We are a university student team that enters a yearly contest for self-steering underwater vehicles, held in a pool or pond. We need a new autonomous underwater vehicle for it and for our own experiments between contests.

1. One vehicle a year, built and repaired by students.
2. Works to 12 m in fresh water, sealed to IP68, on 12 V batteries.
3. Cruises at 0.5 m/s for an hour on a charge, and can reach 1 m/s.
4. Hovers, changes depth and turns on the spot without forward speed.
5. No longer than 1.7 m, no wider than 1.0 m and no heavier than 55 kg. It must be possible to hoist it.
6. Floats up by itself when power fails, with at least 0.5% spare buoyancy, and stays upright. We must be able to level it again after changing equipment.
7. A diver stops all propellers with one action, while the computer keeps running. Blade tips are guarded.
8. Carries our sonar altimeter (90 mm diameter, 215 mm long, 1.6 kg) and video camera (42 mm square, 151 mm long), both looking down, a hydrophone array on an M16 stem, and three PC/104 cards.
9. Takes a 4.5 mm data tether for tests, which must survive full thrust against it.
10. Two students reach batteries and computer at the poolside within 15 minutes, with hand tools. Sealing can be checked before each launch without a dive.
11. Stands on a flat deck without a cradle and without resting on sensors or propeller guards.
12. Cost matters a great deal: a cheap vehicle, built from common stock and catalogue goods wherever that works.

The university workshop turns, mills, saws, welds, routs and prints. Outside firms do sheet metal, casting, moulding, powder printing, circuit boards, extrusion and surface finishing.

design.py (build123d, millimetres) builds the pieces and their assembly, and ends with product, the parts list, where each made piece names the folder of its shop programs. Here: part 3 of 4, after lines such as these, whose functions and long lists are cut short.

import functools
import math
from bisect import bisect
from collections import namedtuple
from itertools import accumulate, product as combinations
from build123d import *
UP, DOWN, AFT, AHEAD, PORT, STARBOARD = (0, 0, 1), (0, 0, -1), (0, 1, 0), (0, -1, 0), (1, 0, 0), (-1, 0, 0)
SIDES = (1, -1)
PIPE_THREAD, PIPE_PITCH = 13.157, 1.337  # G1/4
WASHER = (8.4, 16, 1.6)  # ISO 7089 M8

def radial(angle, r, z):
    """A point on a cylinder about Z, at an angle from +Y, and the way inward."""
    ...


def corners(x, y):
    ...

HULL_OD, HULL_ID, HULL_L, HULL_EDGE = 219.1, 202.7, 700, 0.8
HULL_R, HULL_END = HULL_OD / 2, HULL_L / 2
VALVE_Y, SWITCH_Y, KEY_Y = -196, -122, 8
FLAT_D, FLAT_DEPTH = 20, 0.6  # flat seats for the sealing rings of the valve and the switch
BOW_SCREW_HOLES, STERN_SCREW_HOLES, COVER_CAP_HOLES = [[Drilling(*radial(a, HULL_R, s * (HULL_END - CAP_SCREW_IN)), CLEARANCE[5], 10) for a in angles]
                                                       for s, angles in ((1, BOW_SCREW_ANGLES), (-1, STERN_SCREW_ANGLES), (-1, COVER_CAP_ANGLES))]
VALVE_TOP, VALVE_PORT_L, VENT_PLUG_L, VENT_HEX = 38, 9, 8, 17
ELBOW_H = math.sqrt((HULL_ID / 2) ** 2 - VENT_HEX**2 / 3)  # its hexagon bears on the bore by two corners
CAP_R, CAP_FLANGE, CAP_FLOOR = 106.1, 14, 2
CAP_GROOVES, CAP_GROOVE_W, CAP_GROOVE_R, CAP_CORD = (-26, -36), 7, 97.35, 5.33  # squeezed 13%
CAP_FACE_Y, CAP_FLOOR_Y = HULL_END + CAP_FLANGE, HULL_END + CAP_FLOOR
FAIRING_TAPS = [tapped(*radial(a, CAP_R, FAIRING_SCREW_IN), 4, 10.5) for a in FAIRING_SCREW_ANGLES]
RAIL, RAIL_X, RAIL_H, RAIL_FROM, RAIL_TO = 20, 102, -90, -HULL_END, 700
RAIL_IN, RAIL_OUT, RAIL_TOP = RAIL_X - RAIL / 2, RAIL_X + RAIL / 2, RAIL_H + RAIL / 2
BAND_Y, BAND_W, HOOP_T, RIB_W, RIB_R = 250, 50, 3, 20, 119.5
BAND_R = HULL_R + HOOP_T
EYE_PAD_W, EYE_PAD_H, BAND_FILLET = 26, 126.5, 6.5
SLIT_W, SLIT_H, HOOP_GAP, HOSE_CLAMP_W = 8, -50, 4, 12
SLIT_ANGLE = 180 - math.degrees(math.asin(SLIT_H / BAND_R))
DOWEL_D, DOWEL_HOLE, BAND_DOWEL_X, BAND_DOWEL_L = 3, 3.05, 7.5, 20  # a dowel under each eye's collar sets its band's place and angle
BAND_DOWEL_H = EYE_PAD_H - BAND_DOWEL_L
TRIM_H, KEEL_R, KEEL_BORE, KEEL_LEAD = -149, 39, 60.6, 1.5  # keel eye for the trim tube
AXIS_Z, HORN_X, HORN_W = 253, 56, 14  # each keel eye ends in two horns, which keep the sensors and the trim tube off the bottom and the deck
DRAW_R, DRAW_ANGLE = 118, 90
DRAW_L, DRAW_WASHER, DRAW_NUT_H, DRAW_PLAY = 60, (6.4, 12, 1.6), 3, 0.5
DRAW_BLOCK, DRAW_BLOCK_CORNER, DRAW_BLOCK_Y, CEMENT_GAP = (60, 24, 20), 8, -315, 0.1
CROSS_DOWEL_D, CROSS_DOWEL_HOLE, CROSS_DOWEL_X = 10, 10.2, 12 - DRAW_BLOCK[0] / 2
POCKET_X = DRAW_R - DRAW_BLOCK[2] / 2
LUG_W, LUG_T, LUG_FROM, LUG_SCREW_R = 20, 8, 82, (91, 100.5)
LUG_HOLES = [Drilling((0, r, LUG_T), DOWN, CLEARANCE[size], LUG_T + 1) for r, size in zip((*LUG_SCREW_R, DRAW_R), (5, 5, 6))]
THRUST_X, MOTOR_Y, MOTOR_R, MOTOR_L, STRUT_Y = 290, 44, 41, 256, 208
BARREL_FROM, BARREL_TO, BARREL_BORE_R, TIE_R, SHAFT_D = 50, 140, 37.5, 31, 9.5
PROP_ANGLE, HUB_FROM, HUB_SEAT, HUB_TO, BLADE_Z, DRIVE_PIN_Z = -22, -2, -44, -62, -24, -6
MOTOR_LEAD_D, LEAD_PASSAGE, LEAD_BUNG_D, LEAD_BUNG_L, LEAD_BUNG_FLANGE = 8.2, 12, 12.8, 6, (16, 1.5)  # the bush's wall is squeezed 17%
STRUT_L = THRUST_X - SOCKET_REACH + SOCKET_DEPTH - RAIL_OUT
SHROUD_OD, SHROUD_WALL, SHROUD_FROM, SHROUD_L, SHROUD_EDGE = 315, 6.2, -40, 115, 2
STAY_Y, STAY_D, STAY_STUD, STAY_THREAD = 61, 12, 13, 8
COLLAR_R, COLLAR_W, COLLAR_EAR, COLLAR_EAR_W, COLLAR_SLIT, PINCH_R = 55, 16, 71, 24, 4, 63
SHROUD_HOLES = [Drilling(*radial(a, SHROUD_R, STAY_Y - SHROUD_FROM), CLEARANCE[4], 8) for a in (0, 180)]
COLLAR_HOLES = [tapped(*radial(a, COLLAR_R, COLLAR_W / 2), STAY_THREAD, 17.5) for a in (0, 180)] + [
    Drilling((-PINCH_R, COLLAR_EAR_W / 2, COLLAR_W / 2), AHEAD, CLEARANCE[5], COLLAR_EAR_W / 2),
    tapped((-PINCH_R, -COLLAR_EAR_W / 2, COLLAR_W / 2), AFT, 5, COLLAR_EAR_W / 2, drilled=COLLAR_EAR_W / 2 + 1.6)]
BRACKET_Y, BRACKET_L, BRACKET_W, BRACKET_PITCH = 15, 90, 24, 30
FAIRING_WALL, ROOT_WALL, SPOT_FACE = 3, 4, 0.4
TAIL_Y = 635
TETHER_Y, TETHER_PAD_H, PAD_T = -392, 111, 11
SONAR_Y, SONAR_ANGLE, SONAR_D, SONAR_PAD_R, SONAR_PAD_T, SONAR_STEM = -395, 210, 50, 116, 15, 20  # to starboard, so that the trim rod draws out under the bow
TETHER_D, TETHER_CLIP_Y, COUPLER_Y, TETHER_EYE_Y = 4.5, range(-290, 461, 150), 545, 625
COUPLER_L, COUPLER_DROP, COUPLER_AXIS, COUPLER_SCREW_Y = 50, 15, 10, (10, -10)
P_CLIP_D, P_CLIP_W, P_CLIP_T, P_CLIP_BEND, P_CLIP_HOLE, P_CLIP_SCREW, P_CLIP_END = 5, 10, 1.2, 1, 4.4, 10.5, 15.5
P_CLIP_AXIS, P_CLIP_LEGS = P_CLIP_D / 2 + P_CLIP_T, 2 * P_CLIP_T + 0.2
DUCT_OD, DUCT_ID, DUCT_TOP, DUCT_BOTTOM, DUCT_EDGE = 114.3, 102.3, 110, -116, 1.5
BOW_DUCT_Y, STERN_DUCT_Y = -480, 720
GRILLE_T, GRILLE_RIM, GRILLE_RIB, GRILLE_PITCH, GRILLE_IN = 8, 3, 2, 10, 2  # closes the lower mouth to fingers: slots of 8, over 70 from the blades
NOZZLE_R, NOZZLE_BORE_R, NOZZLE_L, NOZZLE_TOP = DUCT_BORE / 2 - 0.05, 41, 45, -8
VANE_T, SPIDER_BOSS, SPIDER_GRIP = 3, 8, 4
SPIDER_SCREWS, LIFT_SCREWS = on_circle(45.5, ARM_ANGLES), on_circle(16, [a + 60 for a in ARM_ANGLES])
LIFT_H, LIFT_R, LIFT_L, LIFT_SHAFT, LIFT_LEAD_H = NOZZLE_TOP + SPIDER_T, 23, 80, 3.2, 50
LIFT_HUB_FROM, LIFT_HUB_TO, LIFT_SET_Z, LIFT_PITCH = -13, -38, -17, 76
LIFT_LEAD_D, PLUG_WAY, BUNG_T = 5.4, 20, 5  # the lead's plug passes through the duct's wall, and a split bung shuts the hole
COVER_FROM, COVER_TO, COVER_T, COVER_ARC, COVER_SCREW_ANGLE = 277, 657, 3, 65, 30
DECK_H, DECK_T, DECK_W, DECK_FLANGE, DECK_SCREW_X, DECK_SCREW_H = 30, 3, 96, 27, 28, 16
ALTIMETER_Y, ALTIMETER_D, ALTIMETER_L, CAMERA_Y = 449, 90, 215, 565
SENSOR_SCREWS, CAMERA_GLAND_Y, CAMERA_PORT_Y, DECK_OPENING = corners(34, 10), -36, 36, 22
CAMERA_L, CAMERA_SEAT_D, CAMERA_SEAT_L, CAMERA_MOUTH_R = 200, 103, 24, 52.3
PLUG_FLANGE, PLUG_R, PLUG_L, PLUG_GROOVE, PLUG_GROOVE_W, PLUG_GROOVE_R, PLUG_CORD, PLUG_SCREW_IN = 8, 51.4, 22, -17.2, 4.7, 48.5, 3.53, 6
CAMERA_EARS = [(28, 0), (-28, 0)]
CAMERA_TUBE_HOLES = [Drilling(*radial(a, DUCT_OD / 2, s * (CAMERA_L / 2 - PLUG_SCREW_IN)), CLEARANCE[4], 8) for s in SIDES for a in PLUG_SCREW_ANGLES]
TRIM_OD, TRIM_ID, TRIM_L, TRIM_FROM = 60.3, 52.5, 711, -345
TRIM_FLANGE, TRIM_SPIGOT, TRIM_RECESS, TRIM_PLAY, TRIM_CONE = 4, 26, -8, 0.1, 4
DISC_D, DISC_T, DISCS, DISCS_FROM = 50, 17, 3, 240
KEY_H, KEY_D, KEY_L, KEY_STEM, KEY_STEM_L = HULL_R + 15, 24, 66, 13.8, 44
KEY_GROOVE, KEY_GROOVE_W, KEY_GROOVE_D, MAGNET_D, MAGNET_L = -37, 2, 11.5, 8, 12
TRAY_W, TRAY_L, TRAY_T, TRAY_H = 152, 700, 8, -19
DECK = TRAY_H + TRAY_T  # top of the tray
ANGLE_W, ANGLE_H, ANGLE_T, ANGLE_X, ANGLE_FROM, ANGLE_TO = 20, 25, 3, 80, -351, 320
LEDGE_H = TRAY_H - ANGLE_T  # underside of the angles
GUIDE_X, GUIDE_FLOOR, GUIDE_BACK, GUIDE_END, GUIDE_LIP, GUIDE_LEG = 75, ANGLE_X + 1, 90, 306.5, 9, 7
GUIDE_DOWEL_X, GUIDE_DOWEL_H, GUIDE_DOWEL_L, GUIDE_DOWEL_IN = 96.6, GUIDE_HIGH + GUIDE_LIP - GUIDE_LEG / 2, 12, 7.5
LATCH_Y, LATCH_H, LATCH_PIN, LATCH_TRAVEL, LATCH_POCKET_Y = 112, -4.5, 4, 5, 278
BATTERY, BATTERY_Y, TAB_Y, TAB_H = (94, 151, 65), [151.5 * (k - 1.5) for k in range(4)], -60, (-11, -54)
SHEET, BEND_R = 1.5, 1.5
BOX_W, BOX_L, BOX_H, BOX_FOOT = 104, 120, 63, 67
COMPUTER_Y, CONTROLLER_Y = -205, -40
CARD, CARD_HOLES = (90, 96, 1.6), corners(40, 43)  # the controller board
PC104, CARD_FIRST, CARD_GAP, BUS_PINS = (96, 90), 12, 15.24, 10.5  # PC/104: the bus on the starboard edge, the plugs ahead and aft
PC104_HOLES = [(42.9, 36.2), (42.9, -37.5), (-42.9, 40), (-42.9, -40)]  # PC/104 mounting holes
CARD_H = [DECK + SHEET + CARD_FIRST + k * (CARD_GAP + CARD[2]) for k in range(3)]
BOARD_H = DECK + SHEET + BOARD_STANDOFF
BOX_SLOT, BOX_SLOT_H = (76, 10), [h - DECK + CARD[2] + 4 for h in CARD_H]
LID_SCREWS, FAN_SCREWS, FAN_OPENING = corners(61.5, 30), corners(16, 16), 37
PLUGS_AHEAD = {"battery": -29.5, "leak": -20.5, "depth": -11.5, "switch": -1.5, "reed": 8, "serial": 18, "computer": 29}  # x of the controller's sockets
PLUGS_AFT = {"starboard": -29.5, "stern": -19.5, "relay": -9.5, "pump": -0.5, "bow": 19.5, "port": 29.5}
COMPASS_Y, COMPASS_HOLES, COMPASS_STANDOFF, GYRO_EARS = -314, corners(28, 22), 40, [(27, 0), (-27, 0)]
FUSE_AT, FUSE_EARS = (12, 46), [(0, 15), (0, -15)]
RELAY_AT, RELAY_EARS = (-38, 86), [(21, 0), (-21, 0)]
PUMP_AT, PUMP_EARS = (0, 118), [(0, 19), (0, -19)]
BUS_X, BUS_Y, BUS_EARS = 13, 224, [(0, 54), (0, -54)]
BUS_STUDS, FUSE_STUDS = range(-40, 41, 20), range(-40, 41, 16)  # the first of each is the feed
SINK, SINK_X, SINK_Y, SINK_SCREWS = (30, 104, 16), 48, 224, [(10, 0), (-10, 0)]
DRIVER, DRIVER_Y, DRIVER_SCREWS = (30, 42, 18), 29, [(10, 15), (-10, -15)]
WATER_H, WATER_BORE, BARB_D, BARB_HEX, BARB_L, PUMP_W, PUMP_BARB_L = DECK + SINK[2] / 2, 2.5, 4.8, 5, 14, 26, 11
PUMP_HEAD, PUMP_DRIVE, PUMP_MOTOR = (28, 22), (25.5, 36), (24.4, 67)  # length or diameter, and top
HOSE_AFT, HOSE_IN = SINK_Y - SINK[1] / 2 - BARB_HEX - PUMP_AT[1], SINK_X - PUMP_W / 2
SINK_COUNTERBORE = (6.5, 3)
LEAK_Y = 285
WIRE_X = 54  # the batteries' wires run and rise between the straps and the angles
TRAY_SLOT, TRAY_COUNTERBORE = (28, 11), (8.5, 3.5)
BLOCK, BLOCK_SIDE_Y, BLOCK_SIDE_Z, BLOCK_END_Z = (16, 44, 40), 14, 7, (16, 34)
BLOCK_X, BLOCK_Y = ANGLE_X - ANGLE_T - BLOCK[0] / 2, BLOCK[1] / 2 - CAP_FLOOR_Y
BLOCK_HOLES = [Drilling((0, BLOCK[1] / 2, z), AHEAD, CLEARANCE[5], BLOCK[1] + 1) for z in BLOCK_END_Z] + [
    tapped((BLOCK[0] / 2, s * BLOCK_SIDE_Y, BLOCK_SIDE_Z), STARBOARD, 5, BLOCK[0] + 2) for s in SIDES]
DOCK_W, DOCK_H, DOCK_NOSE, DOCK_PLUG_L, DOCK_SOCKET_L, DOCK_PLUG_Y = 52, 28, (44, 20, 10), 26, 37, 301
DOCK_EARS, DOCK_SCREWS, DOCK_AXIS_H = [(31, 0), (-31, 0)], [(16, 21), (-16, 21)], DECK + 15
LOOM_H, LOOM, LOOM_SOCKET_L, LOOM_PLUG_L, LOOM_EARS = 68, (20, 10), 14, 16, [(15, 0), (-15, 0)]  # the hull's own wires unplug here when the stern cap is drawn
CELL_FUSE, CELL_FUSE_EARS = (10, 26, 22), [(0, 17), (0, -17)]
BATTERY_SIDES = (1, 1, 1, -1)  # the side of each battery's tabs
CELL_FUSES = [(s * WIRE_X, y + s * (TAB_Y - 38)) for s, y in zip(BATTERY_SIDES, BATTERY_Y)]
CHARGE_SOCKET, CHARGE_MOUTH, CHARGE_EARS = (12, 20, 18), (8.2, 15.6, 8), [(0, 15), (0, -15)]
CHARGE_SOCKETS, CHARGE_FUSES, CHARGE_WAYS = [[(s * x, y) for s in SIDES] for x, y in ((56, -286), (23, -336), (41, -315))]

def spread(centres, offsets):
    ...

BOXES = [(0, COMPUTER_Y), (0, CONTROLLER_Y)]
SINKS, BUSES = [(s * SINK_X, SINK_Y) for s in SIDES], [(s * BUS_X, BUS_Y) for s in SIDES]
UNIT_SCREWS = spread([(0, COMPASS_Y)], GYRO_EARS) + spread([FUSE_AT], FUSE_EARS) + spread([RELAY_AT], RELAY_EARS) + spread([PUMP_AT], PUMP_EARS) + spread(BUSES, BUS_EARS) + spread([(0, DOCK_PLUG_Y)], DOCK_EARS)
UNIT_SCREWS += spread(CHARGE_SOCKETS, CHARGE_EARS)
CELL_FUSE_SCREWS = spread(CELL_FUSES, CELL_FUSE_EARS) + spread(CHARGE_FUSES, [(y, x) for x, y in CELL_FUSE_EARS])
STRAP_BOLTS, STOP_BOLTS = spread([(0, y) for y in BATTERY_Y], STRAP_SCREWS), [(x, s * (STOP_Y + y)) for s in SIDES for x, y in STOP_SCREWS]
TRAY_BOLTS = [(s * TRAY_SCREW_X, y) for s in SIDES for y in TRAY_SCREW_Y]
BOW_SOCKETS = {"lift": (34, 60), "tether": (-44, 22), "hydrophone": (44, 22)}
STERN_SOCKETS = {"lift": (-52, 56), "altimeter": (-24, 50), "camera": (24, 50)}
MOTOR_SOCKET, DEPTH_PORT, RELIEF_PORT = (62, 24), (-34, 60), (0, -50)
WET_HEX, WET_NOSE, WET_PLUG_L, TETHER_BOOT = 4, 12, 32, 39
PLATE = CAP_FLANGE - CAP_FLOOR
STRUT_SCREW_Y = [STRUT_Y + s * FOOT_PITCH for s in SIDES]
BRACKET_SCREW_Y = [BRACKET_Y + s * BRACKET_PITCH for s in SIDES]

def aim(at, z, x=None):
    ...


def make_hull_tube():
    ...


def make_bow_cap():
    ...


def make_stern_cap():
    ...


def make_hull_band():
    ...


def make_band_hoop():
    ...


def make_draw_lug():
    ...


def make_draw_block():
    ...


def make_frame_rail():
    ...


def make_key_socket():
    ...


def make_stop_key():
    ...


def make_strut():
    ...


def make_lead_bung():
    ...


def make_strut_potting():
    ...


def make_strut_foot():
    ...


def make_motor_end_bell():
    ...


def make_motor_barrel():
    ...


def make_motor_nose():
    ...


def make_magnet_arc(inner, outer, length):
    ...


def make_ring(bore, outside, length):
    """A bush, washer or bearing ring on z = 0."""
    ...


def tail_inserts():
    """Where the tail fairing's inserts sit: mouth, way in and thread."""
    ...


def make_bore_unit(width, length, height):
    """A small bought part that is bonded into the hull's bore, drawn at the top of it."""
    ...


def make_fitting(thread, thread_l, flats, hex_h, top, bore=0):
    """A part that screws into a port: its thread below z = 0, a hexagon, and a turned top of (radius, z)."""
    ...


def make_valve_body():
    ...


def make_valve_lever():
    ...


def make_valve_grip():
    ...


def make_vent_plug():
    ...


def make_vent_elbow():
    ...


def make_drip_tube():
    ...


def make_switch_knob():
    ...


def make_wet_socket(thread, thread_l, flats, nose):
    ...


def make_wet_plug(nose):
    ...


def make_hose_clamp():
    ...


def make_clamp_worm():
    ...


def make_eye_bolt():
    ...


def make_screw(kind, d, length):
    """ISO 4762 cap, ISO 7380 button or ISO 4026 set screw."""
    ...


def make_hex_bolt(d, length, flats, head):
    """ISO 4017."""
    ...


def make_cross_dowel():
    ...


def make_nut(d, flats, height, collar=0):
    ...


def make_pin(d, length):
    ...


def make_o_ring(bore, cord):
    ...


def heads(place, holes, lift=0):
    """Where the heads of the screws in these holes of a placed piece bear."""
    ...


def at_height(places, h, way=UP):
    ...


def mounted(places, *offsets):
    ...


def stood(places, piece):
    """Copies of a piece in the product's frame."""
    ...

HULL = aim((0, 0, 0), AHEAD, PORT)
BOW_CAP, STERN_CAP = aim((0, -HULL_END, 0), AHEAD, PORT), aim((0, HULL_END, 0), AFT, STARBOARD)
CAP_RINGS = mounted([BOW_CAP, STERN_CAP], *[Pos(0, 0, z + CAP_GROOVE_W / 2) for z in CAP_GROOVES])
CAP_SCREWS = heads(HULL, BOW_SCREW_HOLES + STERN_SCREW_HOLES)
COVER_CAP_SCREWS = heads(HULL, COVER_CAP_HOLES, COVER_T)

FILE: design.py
BANDS = [aim((0, s * BAND_Y, 0), AHEAD, PORT) for s in SIDES]
HOSE_CLAMPS = mounted(BANDS, *[Location((0, 0, s * (BAND_W - HOSE_CLAMP_W) / 2 - HOSE_CLAMP_W / 2), (0, 0, SLIT_ANGLE)) for s in SIDES])
BAND_DOWELS = [Pos(BAND_DOWEL_X, s * BAND_Y, BAND_DOWEL_H) for s in SIDES]
EYES = [aim((0, s * BAND_Y, EYE_PAD_H), UP, AFT) for s in SIDES]
RAILS = [Pos(s * RAIL_X, 0, RAIL_H) for s in SIDES]
BAND_SCREWS = at_height(corners(RAIL_X, BAND_Y), RAIL_H - RAIL / 2, DOWN)
LUGS = [BOW_CAP * Location((0, 0, CAP_FLANGE), (0, 0, -s * DRAW_ANGLE)) for s in SIDES]
LUG_SCREWS = [place for lug in LUGS for place in heads(lug, LUG_HOLES[:2])]
DRAW_WASHERS = mounted(LUGS, Pos(0, DRAW_R, LUG_T))
DRAW_SCREWS = mounted(DRAW_WASHERS, Pos(0, 0, DRAW_WASHER[2]))
DRAW_NUTS = mounted(LUGS, *[aim((0, DRAW_R, -DRAW_PLAY - k * DRAW_NUT_H), DOWN, PORT) for k in (0, 1)])  # locked on each other; they push the lug as the screw backs out
DRAW_BLOCKS = [aim((s * POCKET_X, DRAW_BLOCK_Y, 0), (s, 0, 0), AFT) for s in SIDES]
CROSS_DOWELS = mounted(DRAW_BLOCKS, Pos(CROSS_DOWEL_X, 0, 0))
FLAT_H = HULL_R - FLAT_DEPTH
VALVE, SWITCH, KEY = Pos(0, VALVE_Y, FLAT_H), Pos(0, SWITCH_Y, FLAT_H), aim((0, KEY_Y, KEY_H), AFT, STARBOARD)
VENT_ELBOW, SWITCH_NUT = aim((0, VALVE_Y, ELBOW_H), DOWN, PORT), aim((0, SWITCH_Y, math.sqrt((HULL_ID / 2) ** 2 - 14**2 / 3)), DOWN, PORT)
REED_Y = KEY_Y - KEY_STEM_L + MAGNET_L / 2
REED, LEAK_PROBE = Pos(0, REED_Y, 0), Location((0, LEAK_Y, 0), (0, 180, 0))

MOTORS = [aim((s * THRUST_X, MOTOR_Y, RAIL_H), AFT, (-s, 0, 0)) for s in SIDES]
ROTORS = [aim((s * THRUST_X, MOTOR_Y, RAIL_H), AFT, (math.cos(math.radians(PROP_ANGLE)), 0, math.sin(math.radians(PROP_ANGLE)))) for s in SIDES]
PAIR = (Rot(0, 0, 0), Rot(0, 0, 180))
STRUTS = [aim((s * RAIL_OUT, STRUT_Y, RAIL_H), (s, 0, 0), AFT) for s in SIDES]
LEAD_BUNGS = mounted(STRUTS, aim((0, 0, STRUT_L), DOWN))
STRUT_SCREWS = [aim((s * RAIL_IN, y, RAIL_H), (-s, 0, 0)) for s in SIDES for y in STRUT_SCREW_Y]
COLLARS = mounted(MOTORS, Pos(0, 0, STAY_Y - MOTOR_Y - COLLAR_W / 2))
PINCH_SCREWS = [place for collar in COLLARS for place in heads(collar, COLLAR_HOLES[2:3])]
STAYS = [place for collar in COLLARS for place in heads(collar, COLLAR_HOLES[:2])]
SHROUDS = mounted(MOTORS, Pos(0, 0, SHROUD_FROM - MOTOR_Y))
STAY_SCREWS = [place for shroud in SHROUDS for place in heads(shroud, SHROUD_HOLES)]
BRACKETS = [aim((s * RAIL_OUT, BRACKET_Y, RAIL_H), (s, 0, 0), AFT) for s in SIDES]
BRACKET_SCREWS = [aim((s * RAIL_IN, y, RAIL_H), (-s, 0, 0)) for s in SIDES for y in BRACKET_SCREW_Y]

BOW, TAIL = Location((0, -HULL_END, 0), (0, 0, 180)), Pos(0, TAIL_Y, 0)
FAIRING_SCREWS = heads(BOW_CAP, FAIRING_TAPS, HULL_R - CAP_R - SPOT_FACE)
INSERTS = [TAIL * aim(at, -Vector(along)) for at, along, _ in tail_inserts()]
TAIL_SCREWS, COVER_SCREWS = mounted(INSERTS[:4], Pos(0, 0, RAIL)), mounted(INSERTS[6:], Pos(0, 0, COVER_T + 0.1))
DECK_SCREWS = [aim((s * DECK_SCREW_X, CAP_FACE_Y + DECK_T, DECK_SCREW_H), AFT) for s in SIDES] + mounted(INSERTS[4:6], Pos(0, 0, DECK_T))
DUCTS = [Pos(0, BOW_DUCT_Y, 0), Location((0, STERN_DUCT_Y, 0), (0, 0, 180))]
NOZZLES, LIFTS = mounted(DUCTS, Pos(0, 0, NOZZLE_TOP)), mounted(DUCTS, Pos(0, 0, LIFT_H))
GRILLES = mounted(DUCTS, Pos(0, 0, DUCT_BOTTOM + GRILLE_IN))

NOZZLE_SCREWS = mounted(DUCTS, *at_height(SPIDER_SCREWS, LIFT_H))
BUNGS = mounted(DUCTS, aim((0, DUCT_ID / 2 + BUNG_T, LIFT_LEAD_H), AHEAD))
LIFT_MOTOR_SCREWS = mounted(DUCTS, *at_height(LIFT_SCREWS, LIFT_H - SPIDER_GRIP, DOWN))
SET_SCREWS = mounted(LIFTS, aim((LIFT_SHAFT / 2 + 3.6, 0, LIFT_SET_Z), PORT))
TETHER, HYDROPHONES = Pos(0, TETHER_Y, TETHER_PAD_H), HULL * aim(*radial(SONAR_ANGLE, SONAR_PAD_R, -SONAR_Y), UP)
LOCKNUTS = [aim((0, TETHER_Y, TETHER_PAD_H - PAD_T), DOWN), HYDROPHONES * Pos(0, 0, SONAR_PAD_T)]
COUPLER, TETHER_EYE = aim((-RAIL_OUT, COUPLER_Y, RAIL_H - COUPLER_DROP), STARBOARD, UP), aim((-RAIL_OUT, TETHER_EYE_Y, RAIL_H), STARBOARD, AFT)
COUPLER_SCREWS = [COUPLER * Pos(COUPLER_DROP, y, 2) for y in COUPLER_SCREW_Y]
TETHER_CLIPS = [aim((P_CLIP_SCREW - RAIL_X, y, RAIL_H - RAIL / 2), DOWN, STARBOARD) for y in TETHER_CLIP_Y]
CLIP_SCREWS = mounted(TETHER_CLIPS, Pos(P_CLIP_SCREW, 0, P_CLIP_LEGS))

CAMERA_LID = Pos(0, CAMERA_Y, DECK_H - PLUG_FLANGE)
CAMERA_TUBE, CAMERA_WINDOW = CAMERA_LID * Pos(0, 0, -CAMERA_L / 2), CAMERA_LID * Location((0, 0, -CAMERA_L), (180, 0, 0))
CAMERA_TUBE_SCREWS = heads(CAMERA_TUBE, CAMERA_TUBE_HOLES)
CAMERA_SCREWS = mounted([CAMERA_LID], *at_height(CAMERA_EARS, -PLUG_L - 3, DOWN))
BAY_SCREWS = at_height(spread([(0, ALTIMETER_Y), (0, CAMERA_Y)], SENSOR_SCREWS), DECK_H + DECK_T)
CAMERA_GLAND = Pos(0, CAMERA_Y + CAMERA_GLAND_Y, DECK_H)
BULKHEADS = [aim((x, -CAP_FACE_Y, h), AHEAD, PORT) for x, h in BOW_SOCKETS.values()] + [aim((x, CAP_FACE_Y, h), AFT, PORT) for x, h in STERN_SOCKETS.values()]
MOTOR_BULKHEADS = [aim((s * MOTOR_SOCKET[0], CAP_FACE_Y, MOTOR_SOCKET[1]), AFT, UP) for s in SIDES]
DEPTH_SENSOR, RELIEF_VALVE = aim((DEPTH_PORT[0], -CAP_FLOOR_Y, DEPTH_PORT[1]), AFT, PORT), aim((RELIEF_PORT[0], -CAP_FACE_Y, RELIEF_PORT[1]), AHEAD, PORT)
BARBS, COUPLING_PLUGS = [[aim((x, y + s * SINK[1] / 2, WATER_H), (0, s, 0), PORT) for x, y in SINKS] for s in (-1, 1)]
COUPLING_SOCKETS, STRAINERS = [[aim((x, y, WATER_H), way, PORT) for x, _ in SINKS] for y, way in ((CAP_FLOOR_Y, AHEAD), (CAP_FACE_Y, AFT))]
HOSES = [aim((s * SINK_X, PUMP_AT[1], WATER_H), (0, 0, s), (s, 0, 0)) for s in SIDES]
HOSE_CLIPS = [place for s in SIDES for place in (aim((s * (PUMP_W + PUMP_BARB_L) / 2, PUMP_AT[1], WATER_H), (-s, 0, 0), UP), aim((s * SINK_X, PUMP_AT[1] + HOSE_AFT - 0.6 * BARB_L, WATER_H), AFT, UP))]
DOCK_SOCKET, LOOM_SOCKET = [aim((0, CAP_FLOOR_Y, h), AHEAD, PORT) for h in (DOCK_AXIS_H, LOOM_H)]
DOCK_SCREW_PLACES = mounted([DOCK_SOCKET], *at_height(DOCK_SCREWS, 2)) + mounted([LOOM_SOCKET], *at_height(LOOM_EARS, 2))
GUIDE_DOWELS = [aim((s * GUIDE_DOWEL_X, GUIDE_END - GUIDE_DOWEL_IN, GUIDE_DOWEL_H), AFT) for s in SIDES]
PORT_ANGLE, STARBOARD_ANGLE = mounted(PAIR[::-1], Pos(-ANGLE_X, 0, LEDGE_H))
LATCH = aim((ANGLE_T - ANGLE_X, LATCH_Y, LATCH_H), PORT, AFT)
BLOCKS = [Pos(s * BLOCK_X, BLOCK_Y, DECK) for s in SIDES]
BLOCK_BOLT_PLACES = [aim((s * ANGLE_X, BLOCK_Y + k * BLOCK_SIDE_Y, DECK + BLOCK_SIDE_Z), (s, 0, 0)) for s in SIDES for k in SIDES]
DRAWER_SCREWS = [place for tray_block in BLOCKS for place in heads(tray_block, BLOCK_HOLES[:2])]
RAIL_GROMMETS = [aim((s * RAIL_IN, STRUT_Y, RAIL_H), (-s, 0, 0)) for s in SIDES]
SLOT_GROMMETS = [aim((0, y + s * BOX_L / 2, DECK + h), (0, s, 0), PORT) for y, heights in ((COMPUTER_Y, BOX_SLOT_H), (CONTROLLER_Y, BOX_SLOT_H[1:2])) for s in SIDES for h in heights]

TRIM_PLUGS = [aim((0, TRIM_FROM, TRIM_H), AHEAD, PORT), aim((0, TRIM_FROM + TRIM_L, TRIM_H), AFT, PORT)]
TRIM_DISCS = [aim((0, DISCS_FROM + k * DISC_T, TRIM_H), AFT) for k in range(DISCS)]
TRIM_WASHERS = mounted(TRIM_PLUGS[:1], Pos(0, 0, TRIM_RECESS))
TRIM_NUTS = [aim((0, DISCS_FROM, TRIM_H), AHEAD), aim((0, DISCS_FROM + DISCS * DISC_T, TRIM_H), AFT)]
PLUG_NUTS = mounted(TRIM_WASHERS, Pos(0, 0, WASHER[2]))
KEEL_SCREWS = at_height([(0, s * BAND_Y) for s in SIDES], TRIM_H - TRIM_OD / 2 - 8, DOWN)

STRAPS = [Pos(0, y, LEDGE_H) for y in BATTERY_Y]
BATTERIES = [aim((0, y, TRAY_H), UP, (s, 0, 0)) for s, y in zip(BATTERY_SIDES, BATTERY_Y)]
CELL_FUSE_PLACES, CELL_FUSE_SCREW_PLACES = at_height(CELL_FUSES, TRAY_H, DOWN), at_height(CELL_FUSE_SCREWS, TRAY_H - 2, DOWN)
CHARGE_FUSE_PLACES = [aim((x, y, TRAY_H), DOWN, AFT) for x, y in CHARGE_FUSES]
STRAP_BOLT_PLACES, STRAP_NUTS = at_height(STRAP_BOLTS, LEDGE_H - SHEET, DOWN), at_height(sorted(STRAP_BOLTS, reverse=True), TRAY_H)
STOP_BOLT_PLACES, STOP_NUTS = at_height(STOP_BOLTS, DECK - TRAY_COUNTERBORE[1]), at_height(STOP_BOLTS, TRAY_H - SHEET, DOWN)
TRAY_BOLT_PLACES = at_height(TRAY_BOLTS, DECK)
COMPUTER_POSTS, CONTROLLER_POSTS, COMPASS_POSTS = spread(BOXES[:1], PC104_HOLES), spread(BOXES[1:], CARD_HOLES), spread([(0, COMPASS_Y)], COMPASS_HOLES)
SHORT_POSTS, STACK_POSTS = at_height(COMPUTER_POSTS, DECK + SHEET), [place for h in CARD_H[:2] for place in at_height(COMPUTER_POSTS, h + CARD[2])]
BOARD_POSTS, TALL_POSTS = at_height(CONTROLLER_POSTS, DECK + SHEET), at_height(COMPASS_POSTS, DECK)
BOARD_SCREWS = at_height(COMPUTER_POSTS, CARD_H[2] + CARD[2]) + at_height(CONTROLLER_POSTS, BOARD_H + CARD[2]) + at_height(COMPASS_POSTS, DECK + COMPASS_STANDOFF + 1.6)
LID_SCREW_PLACES, UNIT_SCREW_PLACES = at_height(spread(BOXES, LID_SCREWS), DECK + SHEET), at_height(UNIT_SCREWS, DECK + 2)
LID_TOP = DECK + BOX_H + SHEET
FAN_BOLTS, FAN_NUTS = at_height(spread(BOXES[:1], FAN_SCREWS), LID_TOP + 10), at_height(spread(BOXES[:1], FAN_SCREWS), LID_TOP - SHEET, DOWN)
DRIVERS, DRIVER_TOP = spread(SINKS, [(0, -DRIVER_Y), (0, DRIVER_Y)]), DECK + SINK[2] + DRIVER[2]
SINK_SCREW_PLACES, DRIVER_SCREW_PLACES = at_height(spread(SINKS, SINK_SCREWS), DECK + SINK[2] - SINK_COUNTERBORE[1]), at_height(spread(DRIVERS, DRIVER_SCREWS), DRIVER_TOP)


# ---------------------------------------------------------------- cables


def world(x, y, h):
    return [x, y, h + AXIS_Z]


def cable(d, finish, *bends):
    """A cable through these corners, each rounded to a little over three diameters."""
    points, through = [Vector(world(*p)) for p in bends], []
    ways = [(b - a).normalized() for a, b in zip(points, points[1:])]
    stops = [(points[0], ways[0])]
    for corner, before, after in zip(points[1:], ways, ways[1:]):
        reach = 3.1 * d * math.tan(math.radians(before.get_angle(after)) / 2)
        stops += [(corner - before * reach, before), (corner + after * reach, after)]
    for point, way in stops + [(points[-1], ways[-1])]:
        if not through or (point - Vector(through[-1][1])).length > 0.5:
            through.append(["frame", [round(v, 2) for v in point], [round(v, 3) for v in way]])
    return {"d": d, "finish": finish, "through": through}


def wires(d, finishes, across, *bends):
    """Single wires that run side by side, a step across from one to the next."""
    return [cable(d, finish, *[Vector(p) + Vector(across) * (k - (len(finishes) - 1) / 2) for p in bends]) for k, finish in enumerate(finishes)]


def harness():
    red, black, grey, rubber = "red plastic", "black plastic", "grey plastic", "black rubber"
    tab_y, (plus_h, minus_h) = [y + s * TAB_Y for s, y in zip(BATTERY_SIDES, BATTERY_Y)], [TRAY_H + h for h in TAB_H]
    low, mid, high = [DECK + h for h in BOX_SLOT_H]
    front, back = COMPUTER_Y - PC104[1] / 2, COMPUTER_Y + PC104[1] / 2
    stud_h, lift_y, feed_y, plug_end = DECK + 14, SINK_Y - DRIVER_Y + 8, BUS_Y + BUS_STUDS[0], CAP_FACE_Y + WET_PLUG_L
    fuse_h, plug_top, socket_top = TRAY_H - CELL_FUSE[2], DECK + DOCK_H, DOCK_AXIS_H + DOCK_H / 2

    def ahead(name, shift=0):
        return PLUGS_AHEAD[name] + shift, CONTROLLER_Y - CARD[1] / 2, mid

    def aft(name, shift=0):
        return (PLUGS_AFT[name] + shift, CONTROLLER_Y + CARD[1] / 2, mid), (PLUGS_AFT[name] + shift, CONTROLLER_Y + 68, mid)

    def in_line(ports, name, *stations):
        return [(ports[name][0], y, ports[name][1]) for y in stations]

    def from_plug(x, h):
        return (x, DOCK_PLUG_Y, plug_top), (x, DOCK_PLUG_Y, h)

    def service_loop(x, step, h):
        """An S under the hull's crown, which lets the stern cap out far enough to unplug the loom."""
        return (x, 298, h), (x + step, 298, h), (x + step, 255, h), (x + 2 * step, 255, h), (x + 2 * step, 282, h)

    def to_loom(x):
        return (x, 306, LOOM_H), (x, CAP_FLOOR_Y - LOOM_SOCKET_L - LOOM_PLUG_L, LOOM_H)

    # Each battery to its own fuse; then the motor supply: main fuse, stop relay, fuse block and bus bar, speed controllers
    runs = [cable(3.4, red, (s * 53, y - s * 3.15, plus_h), (fx, fy + s * CELL_FUSE[1] / 2, plus_h)) for s, y, (fx, fy) in zip(BATTERY_SIDES, tab_y, CELL_FUSES)]
    for k, (y, (fx, fy)) in enumerate(zip(tab_y[2::-1], CELL_FUSES[2::-1])):
        red_h, black_h, red_y, black_y, lane_x, stud_x = -53 - 4 * k, minus_h + 7 - 3.5 * k, 29 + 7 * k, 123 + 7 * k, WIRE_X + 3, BUS_X + 3.5 * (k - 1)
        runs += [cable(3.4, red, (fx, fy, fuse_h), (fx, fy, red_h), (WIRE_X, red_y, red_h), (WIRE_X, red_y, 7), (38, FUSE_AT[1] + 6 * (k - 1), 7)),
                 cable(3.4, black, (53, y + 3.15, minus_h), (lane_x, y + 30, black_h), (lane_x, black_y, black_h), (lane_x, black_y, 32), (stud_x, 160 + 2 * k, 32), (stud_x, feed_y, 32), (stud_x, feed_y, stud_h))]
    runs += [cable(5.6, red, (-14, FUSE_AT[1], 7), (RELAY_AT[0], FUSE_AT[1], 7), (RELAY_AT[0], RELAY_AT[1] - 16, 7)),
             cable(5.6, red, (-32, RELAY_AT[1] + 16, 14), (-32, 128, 14), (-20, 156, 30), (-BUS_X, feed_y, 30), (-BUS_X, feed_y, stud_h))]
    for side, fused, stud, y, d in zip((-1, 1, -1, 1), FUSE_STUDS[2:], BUS_STUDS[1:], (204, 210, 244, 264), (2.6, 2.6, 3.4, 3.4)):
        for pole, colour, start in ((-1, red, BUS_Y + fused), (1, black, BUS_Y + stud)):
            h = 14.5 if pole == side else 20
            runs.append(cable(d, colour, (pole * BUS_X, start, stud_h), (pole * BUS_X, start, h), (side * (SINK_X - DRIVER[0] / 2), y, h)))
    # Motor leads, inside and outside the caps; those in the bow have slack to be plugged in before the fairing goes on
    x, h = MOTOR_SOCKET
    for s in SIDES:
        runs += [*wires(3.4, (red, black), (0, 0, 3.6), (s * SINK_X, SINK_Y + DRIVER_Y + DRIVER[1] / 2, 15), (s * SINK_X, DOCK_PLUG_Y, 15), (s * DOCK_W / 2, DOCK_PLUG_Y, 10)),
                 cable(MOTOR_LEAD_D, rubber, (s * DOCK_W / 2, 326, 12), (s * x, 326, h), (s * x, CAP_FLOOR_Y, h)),
                 cable(MOTOR_LEAD_D, rubber, (s * x, plug_end, h), (s * x, 423, h), (s * 66, 423, -130), (s * 66, 250, -130), (s * 66, STRUT_Y, RAIL_H), (s * (THRUST_X - 32), STRUT_Y, RAIL_H))]
    runs += [cable(LIFT_LEAD_D, rubber, *bends) for bends in (
        [(SINK_X, lift_y, DRIVER_TOP), (SINK_X, lift_y, 62), (SINK_X, -255, 62), *in_line(BOW_SOCKETS, "lift", -325, -CAP_FLOOR_Y)],
        [*in_line(BOW_SOCKETS, "lift", -plug_end, -414), (34, -414, -25), (0, -403, -25), (0, -403, LIFT_LEAD_H), (0, BOW_DUCT_Y + LIFT_R + 2, LIFT_LEAD_H)],
        [(-SINK_X, lift_y, DRIVER_TOP), (-SINK_X, lift_y, 60), (-SINK_X, 250, 60), *from_plug(-22, 60)[::-1]],
        [(-22, 334, socket_top), *in_line(STERN_SOCKETS, "lift", 334, CAP_FLOOR_Y)],
        [*in_line(STERN_SOCKETS, "lift", plug_end, 410), (-80, 440, 48), (-80, 615, 48), (0, 615, LIFT_LEAD_H), (0, STERN_DUCT_Y - LIFT_R - 2, LIFT_LEAD_H)])]
    # Electronics supply
    fx, fy = CELL_FUSES[3]
    runs += [cable(2.2, colour, *start, (shift - WIRE_X, -119 + shift, start[-1][2]), (shift - WIRE_X, -119 + shift, mid), (ahead("battery", -shift)[0], -119 + shift, mid), ahead("battery", -shift))
             for colour, shift, start in ((red, 1.25, [(fx, fy, fuse_h), (fx, fy, -53)]), (black, -1.25, [(-53, tab_y[3] - 3.15, minus_h)]))]
    runs += [*wires(2.2, (red, red), (2.3, 0, 2.3), (0, SWITCH_Y, FLAT_H - 20), (0, SWITCH_Y, 78), (-32, -60, 90), *service_loop(-32, 14, 90), *to_loom(-5)),
             cable(5, grey, (0, CAP_FLOOR_Y - LOOM_SOCKET_L / 2, LOOM_H - LOOM[1] / 2), (0, CAP_FLOOR_Y - LOOM_SOCKET_L / 2, socket_top)),
             *wires(2.2, (red, red), (5, 0), *from_plug(-7, 62), (PLUGS_AHEAD["switch"], SWITCH_Y, 62), (PLUGS_AHEAD["switch"], SWITCH_Y, mid), ahead("switch")),
             *wires(2.2, (red, black), (2.5, 0), ahead("computer"), (PLUGS_AHEAD["computer"], back, mid)),
             *wires(1.3, (red, black), (2, 0), (-8, COMPUTER_Y + 20, LID_TOP + 5), (-22, -136, LID_TOP + 5), (-22, -136, mid), (-22, back, mid)),
             *wires(1.5, (black, red), (2, 0), *aft("pump"), (PLUGS_AFT["pump"], 70, mid), (PLUGS_AFT["pump"], 90, 48), (PLUGS_AFT["pump"], PUMP_AT[1] - PUMP_MOTOR[0] / 2, 48))]
    # Charge leads: the motor bank's from the outlet of the first battery's fuse and its minus tab, the other bank's likewise, along the starboard lane
    (fuse_x, fuse_y), (way_x, way_y), (socket_x, socket_y), inlet_h = CHARGE_FUSES[0], CHARGE_WAYS[0], CHARGE_SOCKETS[0], fuse_h + 7
    inlet_x = fuse_x + CELL_FUSE[1] / 2

    def to_charge_socket(s, h, shift, *start):
        return *start, (s * way_x, way_y + 2 * shift, h), (s * way_x, way_y + 2 * shift, -2 * shift), (s * socket_x, socket_y - CHARGE_SOCKET[1] / 2, -2 * shift)

    runs += [cable(2.6, red, (WIRE_X - CELL_FUSE[0] / 2, fuse_y + 1, inlet_h), (inlet_x, fuse_y + 1, inlet_h)),
             cable(2.6, black, *to_charge_socket(1, -68, 1, (53, tab_y[0] - 3.15, minus_h), (50.5, -306, -71))),
             cable(2.2, red, (fx - 3, fy - CELL_FUSE[1] / 2, inlet_h), (-58.5, 285, -46), (-58.5, fuse_y, -46), (-inlet_x, fuse_y, inlet_h)),
             cable(2.2, black, *to_charge_socket(-1, -62, 1, (-55, tab_y[3], minus_h), (-59, 274, -68), (-59, 255, -64), (-59, -304, -64)))]
    runs += [cable(d, red, *to_charge_socket(s, -54, -1, (s * fuse_x, fuse_y, fuse_h), (s * fuse_x, fuse_y, -54))) for s, d in zip(SIDES, (2.6, 2.2))]
    # Stop circuit, the motor rail's sense wire, and servo leads
    runs += [*wires(1.5, (red, red), (1.6, 0, 1.6), (0, REED_Y + 10, 98.5), (24, 40, 95), *service_loop(24, -10, 95), *to_loom(1)),
             *wires(1.5, (red, red), (2, 0), *from_plug(1, 62), (PLUGS_AHEAD["reed"], -110, 62), (PLUGS_AHEAD["reed"], -110, mid), ahead("reed")),
             *wires(1.5, (black, red), (2, 0), *aft("relay", 2), (-12, 50, 34), (-32, 80, 34), (-32, 80, DECK + 32)),
             cable(1.5, grey, *aft("relay", -3), (-18, 50, 38), (-18, 170, 38), (-BUS_X, BUS_Y + FUSE_STUDS[1], 38), (-BUS_X, BUS_Y + FUSE_STUDS[1], stud_h))]
    runs += [cable(2.5, grey, *aft(name), (PLUGS_AFT[name], 55, h), (x, y, h), (x, y, DRIVER_TOP)) for name, x, y, h in (("starboard", -37, 250, 51), ("stern", -46, 188, 47), ("bow", 46, 188, 47), ("port", 37, 250, 51))]
    # Sensors and data
    compass_y, compass_h, sensor_h = COMPASS_Y + 26, DECK + COMPASS_STANDOFF + 5, 64
    lead_x, lead_h, coupler_x, coupler_h = P_CLIP_SCREW - RAIL_X, RAIL_H - RAIL / 2 - P_CLIP_AXIS, -RAIL_OUT - COUPLER_AXIS, RAIL_H - COUPLER_DROP
    runs += [cable(3, grey, ahead("serial"), (PLUGS_AHEAD["serial"], -108, mid), (20, -135, low), (20, back, low)),
             cable(3, grey, (DEPTH_PORT[0], 42 - CAP_FLOOR_Y, DEPTH_PORT[1]), (DEPTH_PORT[0], -152, DEPTH_PORT[1]), (PLUGS_AHEAD["depth"], -128, DEPTH_PORT[1]), (PLUGS_AHEAD["depth"], -128, mid), ahead("depth")),
             *wires(1, (grey, black), (1, 1), (8, LEAK_Y + 6, -98.5), (16, 297, -97), (24, 308, -85), (62, 317, -62), (86, 317, -26), (86, 317, 10), (62, 317, 62), (62, 270, 62), (54, 270, LOOM_H), (54, 306, LOOM_H), *to_loom(6)),
             *wires(1, (grey, black), (4, 0), *from_plug(-15, 62), (PLUGS_AHEAD["leak"], -112, 62), (PLUGS_AHEAD["leak"], -112, mid), ahead("leak")),
             cable(3, grey, (-10, COMPASS_Y + 20, low), (-10, front, low)),
             cable(3, grey, (4, compass_y, compass_h), (4, -283, compass_h), (4, -271, high), (4, front, high)),
             *wires(2, (red, black), (2.5, 0), (-6, compass_y, compass_h), (-6, -283, compass_h), (-6, -271, mid), (-6, front, mid)),
             cable(4, rubber, (0, CAMERA_Y - 21, -30), (0, CAMERA_Y + CAMERA_GLAND_Y, -30), (0, CAMERA_Y + CAMERA_GLAND_Y, sensor_h), *in_line(STERN_SOCKETS, "camera", 470, plug_end)),
             cable(4, rubber, *in_line(STERN_SOCKETS, "camera", CAP_FLOOR_Y, 336), (20, 336, socket_top)),
             cable(4, rubber, *from_plug(20, 68), (28, -118, 68), (28, -118, high), (28, back, high)),
             cable(4, rubber, (0, ALTIMETER_Y, DECK_H + 16), (0, ALTIMETER_Y, sensor_h), *in_line(STERN_SOCKETS, "altimeter", 410, plug_end)),
             cable(4, rubber, *in_line(STERN_SOCKETS, "altimeter", CAP_FLOOR_Y, 336), (-10, 336, socket_top)),
             cable(4, rubber, *from_plug(10, 68), (14, -118, 68), (14, -118, high), (14, back, high)),
             cable(4.5, rubber, *[(HYDROPHONES * Pos(0, 0, z)).position for z in (SONAR_STEM, 45)], (10, -400, -62), (44, -411, -40), *in_line(BOW_SOCKETS, "hydrophone", -411, -plug_end)),
             cable(4.5, rubber, *in_line(BOW_SOCKETS, "hydrophone", -CAP_FLOOR_Y, -298), (30, -278, high), (30, front, high)),
             cable(4.5, rubber, (0, TETHER_Y, TETHER_PAD_H - TETHER_BOOT), (0, TETHER_Y, 60), (-12, TETHER_Y, -15), (-44, -411, -15), *in_line(BOW_SOCKETS, "tether", -411, -plug_end)),
             cable(4.5, rubber, *in_line(BOW_SOCKETS, "tether", -CAP_FLOOR_Y, -296), (-28, -278, low), (-28, front, low)),
             cable(TETHER_D, "#8c8070 plastic", (0, TETHER_Y, TETHER_PAD_H + WET_PLUG_L), (0, TETHER_Y, 164), (-70, -378, 158), (-133, -352, 30), (-133, -335, coupler_h),
                   *[(lead_x, y, lead_h) for y in (TETHER_CLIP_Y[0] - 30, TETHER_CLIP_Y[-1] + 15)], *[(coupler_x, COUPLER_Y - COUPLER_L / 2 - y, coupler_h) for y in (15, 0)])]
    return runs


# ---------------------------------------------------------------- the list of pieces and the order of assembly


def made(folder, material, finish, **more):
    return {"folder": folder, "material": material, "finish": finish, **more}


def bought(name, material, finish, grams, *threads, **more):
    return {"bought": name, "material": material, "finish": finish, "grams": grams, **({"threads": list(threads)} if threads else {}), **more}


def stainless(name):
    return {"bought": name, "material": "stainless steel 316", "finish": "stainless steel"}


def thread(male, d, pitch, start, end):
    start, end = [[0, 0, p] if isinstance(p, (int, float)) else list(p) for p in (start, end)]
    return {"male": male, "d": d, "pitch": pitch, "from": start, "to": end}


def standoff(length, stud=6):
    return bought(f"brass board pillar M3, {length} long, with a stud of {stud}", "brass", "brass", round(0.2 * length + 0.1, 1), thread(True, 3, 0.5, 0, -stud), thread(False, 3, 0.5, length, length - 6.5))


def named(piece, *numbers):
    return [f"{piece}-{n}" for n in numbers]


def put(names, way=None, travel=0, **more):
    return {"put": [names] if isinstance(names, str) else names, **({"from": [round(v, 4) for v in way], "travel": travel} if way else {}), **more}


def driven(piece, places, first=1, last=None, travel=45):
    """Steps for fasteners, each along its own axis."""
    return [put(f"{piece}-{n}", tuple(places[n - 1].z_axis.direction), travel) for n in range(first, (last or len(places)) + 1)]


def group(name, steps, way, travel):
    return [{"group": name, "steps": steps}, put(f"@{name}", way, travel)]


def side_motor_case(n):
    return [f"{piece}-{n}" for piece in ("Motor barrel", "Motor end bell", "Motor nose", "Motor bush", "Motor bearing outer")] + [
        name for piece in ("Motor magnet", "Motor brush", "Motor tie bolt", "Motor lip seal", "Motor O ring") for name in named(piece, 2 * n - 1, 2 * n)]


def side_unit(n):
    """A frame rail with its side thruster."""
    out, a, b = (SIDES[n - 1], 0, 0), 2 * n - 1, 2 * n
    strut = group(f"strut {n}", [put(f"Strut foot-{n}"), put(f"Strut-{n}", out, 20)], (-out[0], 0, 0), 30)
    shroud = group(f"shroud {n}", [put(f"Shroud-{n}"), put(f"Shroud bracket-{n}", (-out[0], 0, 0), 20)], AHEAD, 160)
    return [put(side_motor_case(n) + [f"Motor armature-{n}", f"Motor bearing inner-{n}"]), *driven("Lead bung", LEAD_BUNGS, n, n, 30), *strut, put(f"Strut potting-{n}", in_place="poured"),
            put(f"Motor collar-{n}", AHEAD, 100), *driven("Pinch screw", PINCH_SCREWS, n, n), *driven("Stay", STAYS, a, b),
            *shroud, *driven("Stay screw", STAY_SCREWS, a, b), put(f"Frame rail-{n}", (-out[0], 0, 0), 30), *driven("Strut screw", STRUT_SCREWS, a, b), *driven("Bracket screw", BRACKET_SCREWS, a, b), *driven("Rail grommet", RAIL_GROMMETS, n, n, 15),
            put(f"Drive pin-{n}", tuple(ROTORS[n - 1].x_axis.direction), 30), put(f"Side propeller-{n}", AHEAD, 100), put(f"Propeller washer-{n}", AHEAD, 30), put(f"Propeller nut-{n}", AHEAD, 30)]


def lift_unit(n):
    """A lift motor on its bracket, dropped into its duct."""
    a, b = 3 * n - 2, 3 * n
    motor = [f"Lift motor case-{n}", f"Lift motor armature-{n}", f"Lift motor seal-{n}", *named("Lift motor magnet", 2 * n - 1, 2 * n)]
    steps = [put(motor), put(f"Lift bracket-{n}", DOWN, 50), *driven("Lift motor screw", LIFT_MOTOR_SCREWS, a, b), put(f"Lift propeller-{n}", DOWN, 40), *driven("Set screw", SET_SCREWS, n, n, 10)]
    return driven("Duct bung", BUNGS, n, n, 10) + group(f"lift {n}", steps, UP, 180) + driven("Nozzle screw", NOZZLE_SCREWS, a, b, 140)


def duct_unit(n):
    return group(f"duct {n}", [put(f"Duct-{n}"), put(f"Nozzle ring-{n}", DOWN, 120), put(f"Duct grille-{n}", DOWN, 20)], UP, 240)


def tray_steps():
    steps = [put("Tray-1")]
    for name, first, last in (("Port angle", 1, 8), ("Starboard angle", 9, 16)):
        steps += group(name.lower(), [put(f"{name}-1"), *driven("Strap nut", STRAP_NUTS, first, last, 10)], DOWN, 30)
    steps += driven("Tray screw", TRAY_BOLT_PLACES) + [put(["Latch body-1", "Latch pin-1"], PORT, 15)]
    for n in range(1, 5):
        steps += [put(f"Battery-{n}", DOWN, 30), *group(f"strap {n}", [put(f"Battery strap-{n}"), put(f"Battery pad-{n}", UP, 80)], DOWN, 80)]
    steps += driven("Strap screw", STRAP_BOLT_PLACES) + [put(named("Battery stop", 1, 2), DOWN, 20)] + driven("Stop screw", STOP_BOLT_PLACES) + driven("Stop nut", STOP_NUTS, travel=12)
    steps += [put([*named("Battery fuse", 1, 2, 3), "Electronics fuse-1", "Motor charge fuse-1", "Electronics charge fuse-1"], DOWN, 30), *driven("Holder screw", CELL_FUSE_SCREW_PLACES)]
    steps += [put(named("Charge socket", 1, 2), UP, 20), put(named("Tray block", 1, 2), UP, 20), *driven("Block screw", BLOCK_BOLT_PLACES)]
    for n, first, last in ((1, 1, 6), (2, 7, 8)):
        steps += group(f"box {n}", [put(f"Box base-{n}"), *driven("Slot grommet", SLOT_GROMMETS, first, last, 10)], UP, 20)
    steps += driven("Short standoff", SHORT_POSTS)
    steps += [put("Processor card-1", UP, 70), *driven("Stack standoff", STACK_POSTS, 1, 4), put("Converter card-1", UP, 60), *driven("Stack standoff", STACK_POSTS, 5), put("Input card-1", UP, 40)]
    steps += [*driven("Board standoff", BOARD_POSTS), put("Controller board-1", UP, 60), put(["Inertial unit-1", "Main fuse-1", "Stop relay-1", "Cooling pump-1", "Bus bar-1", "Fuse block-1", "Tray plug-1"], UP, 30)]
    steps += [*driven("Unit screw", UNIT_SCREW_PLACES), *driven("Compass standoff", TALL_POSTS), put("Compass-1", UP, 20), *driven("Board screw", BOARD_SCREWS)]
    steps += group("computer lid", [put("Box lid-1"), put("Fan-1", UP, 20), *driven("Fan screw", FAN_BOLTS), *driven("Fan nut", FAN_NUTS, travel=10)], UP, 70) + [put("Box lid-2", UP, 70), *driven("Lid screw", LID_SCREW_PLACES)]
    for n in (1, 2):
        steps += group(f"hose {n}", [put(f"Cooling hose-{n}"), *driven("Hose clip", HOSE_CLIPS, 2 * n - 1, 2 * n, 15)], (SIDES[n - 1], 0, 0), 12)
        sink = [put(f"Heat sink-{n}"), *driven("Hose barb", BARBS, n, n, 15), *driven("Coupling plug", COUPLING_PLUGS, n, n, 15)]
        steps += [{"group": f"heat sink {n}", "steps": sink}, put(f"@heat sink {n}", path=[[0, BARB_L + 1, 0], [0, 0, 60]])]
    return steps + driven("Sink screw", SINK_SCREW_PLACES) + [put(named("Speed controller", 1, 2, 3, 4), UP, 20)] + driven("Driver screw", DRIVER_SCREW_PLACES)


def bow_closure():
    steps = [put("Bow cap-1"), put(named("Cap O ring", 1, 2), AFT, 45), *driven("Bulkhead socket", BULKHEADS, 1, 3), put("Depth sensor-1", AFT, 60), put("Relief valve-1", AHEAD, 20)]
    steps += [put(named("Draw lug", 1, 2), AHEAD, 20), *driven("Lug screw", LUG_SCREWS), *driven("Draw washer", DRAW_WASHERS), *driven("Draw screw", DRAW_SCREWS, travel=55), *driven("Draw nut", DRAW_NUTS)]
    return group("bow closure", steps, AHEAD, 60)

def order():
    steps = [put("Hull tube-1"), put("Reed switch-1", AHEAD, 380), put("Leak probe-1", AFT, 90)]
    for n, way in ((1, AFT), (2, AHEAD)):
        clamps = [put([f"Hose clamp-{k}", f"Clamp worm screw-{k}"], side, 20) for k, side in ((2 * n - 1, AHEAD), (2 * n, AFT))]
        steps += group(f"band {n}", [put(f"Band hoop-{n}"), put(f"Hull band-{n}", AHEAD, 40), *clamps], way, 140)
    steps += [*driven("Band dowel", BAND_DOWELS), *driven("Lifting eye", EYES), put(["Vent valve-1", "Valve lever-1", "Valve grip-1"], UP, 20), put(["Power switch-1", "Switch knob-1"], UP, 30),
              put(["Vent elbow-1", "Switch nut-1"], DOWN, 20), put("Key socket-1", UP, 20), *driven("Draw block", DRAW_BLOCKS, travel=10), *driven("Cross dowel", CROSS_DOWELS, travel=25)]
    stern = [put("Stern cap-1"), put(named("Cap O ring", 3, 4), AHEAD, 45), *driven("Bulkhead socket", BULKHEADS, 4), *driven("Motor socket", MOTOR_BULKHEADS), *driven("Coupling socket", COUPLING_SOCKETS),
             *driven("Strainer", STRAINERS), put(["Stern socket-1", "Loom socket-1"], AHEAD, 50), *driven("Socket screw", DOCK_SCREW_PLACES), put("Loom plug-1", AHEAD, 30)]
    steps += group("stern closure", stern, AFT, 60) + driven("Cap screw", CAP_SCREWS, len(BOW_SCREW_HOLES) + 1)
    for n in (1, 2):
        steps += group(f"tray rail {n}", [put(f"Tray rail-{n}"), put(f"Rail dowel-{n}", AFT, 15)], AHEAD, 680)
        steps += group(f"side {n}", side_unit(n), (SIDES[n - 1], 0, 0), 60) + driven("Band screw", BAND_SCREWS, 2 * n - 1, 2 * n)
    steps += [put("Drip tube-1", in_place="threaded")]
    drawer = tray_steps() + bow_closure() + [put(f"Drawer screw-{n}", path=[[0, 56, 0], [0, 0, 140]]) for n in (2, 1, 4, 3)]
    steps += group("drawer", drawer, AHEAD, 730) + driven("Cap screw", CAP_SCREWS, 1, len(BOW_SCREW_HOLES))
    ballast = [put("Trim rod-1"), *[put(f"Trim disc-{n}", AHEAD, TRIM_L) for n in range(DISCS, 0, -1)], *driven("Trim nut", TRIM_NUTS, 1, 2, TRIM_L),
               *driven("Trim plug", TRIM_PLUGS, 1, 1), *driven("Trim washer", TRIM_WASHERS), *driven("Plug nut", PLUG_NUTS)]
    steps += group("trim", [put("Trim tube-1"), *driven("Trim plug", TRIM_PLUGS, 2), *group("ballast", ballast, AHEAD, TRIM_L + 10)], AHEAD, 680) + driven("Keel screw", KEEL_SCREWS)
    steps += [put("Sensor deck-1", AFT, 60), *driven("Deck screw", DECK_SCREWS, 1, 2), *driven("Motor plug", MOTOR_BULKHEADS, travel=12)]
    tail = [put("Tail fairing-1"), *driven("Rail insert", INSERTS[:4]), *driven("Tail insert", INSERTS[4:]), *duct_unit(2), put("Tail foam-1", in_place="poured"), *lift_unit(2)]
    steps += group("tail", tail, AFT, 80) + driven("Tail screw", TAIL_SCREWS) + driven("Deck screw", DECK_SCREWS, 3) + [put("Altimeter-1", DOWN, 240)]
    camera = [put("Camera lid-1"), put("Camera O ring-1", DOWN, 30), put("Cable gland-1", UP, 45), put("Port plug-1", UP, 15), put("Camera-1", DOWN, 20), *driven("Camera screw", CAMERA_SCREWS, travel=20), put("Camera tube-1", DOWN, 210),
              *group("window", [put("Camera window-1"), put("Camera O ring-2", UP, 30)], DOWN, 30), *driven("Housing screw", CAMERA_TUBE_SCREWS)]
    steps += group("camera", camera, DOWN, 240) + driven("Sensor screw", BAY_SCREWS) + driven("Bulkhead plug", BULKHEADS, travel=12)
    steps += group("cover", [put("Stern cover-1"), put("Cover foam-1", in_place="poured")], UP, 80) + driven("Cover cap screw", COVER_CAP_SCREWS) + driven("Cover screw", COVER_SCREWS)
    bow = [put("Bow fairing-1"), *duct_unit(1), put("Bow foam-1", in_place="poured"), *lift_unit(1), put("Tether socket-1", UP, 50), put("Hydrophone array-1", tuple(-HYDROPHONES.z_axis.direction), 25), *driven("Locknut", LOCKNUTS, travel=32)]
    steps += group("bow", bow, AHEAD, 60) + driven("Fairing screw", FAIRING_SCREWS) + [put("Vent plug-1", UP, 15), put("Tether plug-1", UP, 20), put(["Tether coupler-1", "Tether eye-1"], STARBOARD, 20)]
    steps += driven("Coupler screw", COUPLER_SCREWS) + driven("Tether clip", TETHER_CLIPS, travel=10) + driven("Clip screw", CLIP_SCREWS)
    return steps + group("key", [put("Stop key-1"), put("Key magnet-1", AHEAD, 20), put("Key O ring-1", AHEAD, 25)], AFT, 60)


if __name__ == "__main__":
    assembly = Compound(children=[
        *stood([HULL], make_hull_tube()),  # Hull tube
        *stood([BOW_CAP], make_bow_cap()),  # Bow cap
        *stood([STERN_CAP], make_stern_cap()),  # Stern cap
        *stood(CAP_RINGS, make_o_ring(2 * CAP_GROOVE_R, CAP_CORD)),  # Cap O ring
        *stood(CAP_SCREWS, make_screw("button", 5, 16)),  # Cap screw
        *stood(BULKHEADS, make_wet_socket(12, PLATE, 17, 12)),  # Bulkhead socket
        *stood(BULKHEADS, make_wet_plug(12)),  # Bulkhead plug
        *stood(MOTOR_BULKHEADS, make_wet_socket(16, PLATE, 21, 16)),  # Motor socket
        *stood(MOTOR_BULKHEADS, make_wet_plug(16)),  # Motor plug
        *stood([DEPTH_SENSOR], make_fitting(PIPE_THREAD, 11, 22, 8, [(10, 8), (10, 34), (5, 42)])),  # Depth sensor
        *stood([RELIEF_VALVE], make_fitting(PIPE_THREAD, 11, 17, 6, [(8, 6), (8, 18), (6, 20)])),  # Relief valve
        *stood(LUGS, make_draw_lug()),  # Draw lug
        *stood(LUG_SCREWS, make_screw("cap", 5, 16)),  # Lug screw
        *stood(DRAW_SCREWS, make_hex_bolt(6, DRAW_L, 10, 4)),  # Draw screw
        *stood(DRAW_WASHERS, make_ring(*DRAW_WASHER)),  # Draw washer
        *stood(DRAW_NUTS, make_nut(6, 10, DRAW_NUT_H)),  # Draw nut
        *stood(DRAW_BLOCKS, make_draw_block()),  # Draw block
        *stood(CROSS_DOWELS, make_cross_dowel()),  # Cross dowel
        *stood(BANDS, make_hull_band()),  # Hull band
        *stood(BANDS, make_band_hoop()),  # Band hoop
        *stood(BAND_DOWELS, make_pin(DOWEL_D, BAND_DOWEL_L)),  # Band dowel
        *stood(HOSE_CLAMPS, make_hose_clamp()),  # Hose clamp
        *stood(mounted(HOSE_CLAMPS, aim((BAND_R + 5.5, -10, HOSE_CLAMP_W / 2), AHEAD, UP)), make_clamp_worm()),  # Clamp worm screw
        *stood(EYES, make_eye_bolt()),  # Lifting eye
        *stood([VALVE], make_valve_body()),  # Vent valve
        *stood([VALVE], make_valve_lever()),  # Valve lever
        *stood([VALVE], make_valve_grip()),  # Valve grip
        *stood([VALVE * Pos(0, 0, VALVE_TOP)], make_vent_plug()),  # Vent plug
        *stood([VENT_ELBOW], make_vent_elbow()),  # Vent elbow
        *stood([Pos(0, VALVE_Y, 0) * HULL], make_drip_tube()),  # Drip tube
        *stood([SWITCH_NUT], make_nut(10, 14, 4)),  # Switch nut
        *stood([SWITCH], make_fitting(10, 20, 17, 7, [(4.5, 7), (4.5, 20)])),  # Power switch
        *stood([SWITCH], make_switch_knob()),  # Switch knob
        *stood([KEY], make_key_socket()),  # Key socket
        *stood([KEY], make_stop_key()),  # Stop key
        *stood([KEY * Pos(0, 0, -KEY_STEM_L)], make_pin(MAGNET_D, MAGNET_L)),  # Key magnet
        *stood([KEY * Pos(0, 0, KEY_GROOVE + KEY_GROOVE_W / 2)], make_o_ring(KEY_GROOVE_D, 1.5)),  # Key O ring
        *stood([REED], make_bore_unit(10, 20, 5)),  # Reed switch
        *stood([LEAK_PROBE], make_bore_unit(16, 20, 5)),  # Leak probe
        *stood(RAILS, make_frame_rail()),  # Frame rail
        *stood(BAND_SCREWS, make_screw("cap", 6, 30)),  # Band screw
        *stood(STRUTS, make_strut()),  # Strut
        *stood(STRUTS, make_strut_foot()),  # Strut foot
        *stood(LEAD_BUNGS, make_lead_bung()),  # Lead bung
        *stood(STRUTS, make_strut_potting()),  # Strut potting
        *stood(STRUT_SCREWS, make_screw("cap", 6, 30)),  # Strut screw
        *stood(MOTORS, make_motor_barrel()),  # Motor barrel
        *stood(MOTORS, make_motor_end_bell()),  # Motor end bell
        *stood(MOTORS, make_motor_nose()),  # Motor nose
        *stood(mounted(mounted(MOTORS, Pos(0, 0, 60)), *PAIR), make_magnet_arc(28.3, BARREL_BORE_R, 70)),  # Motor magnet
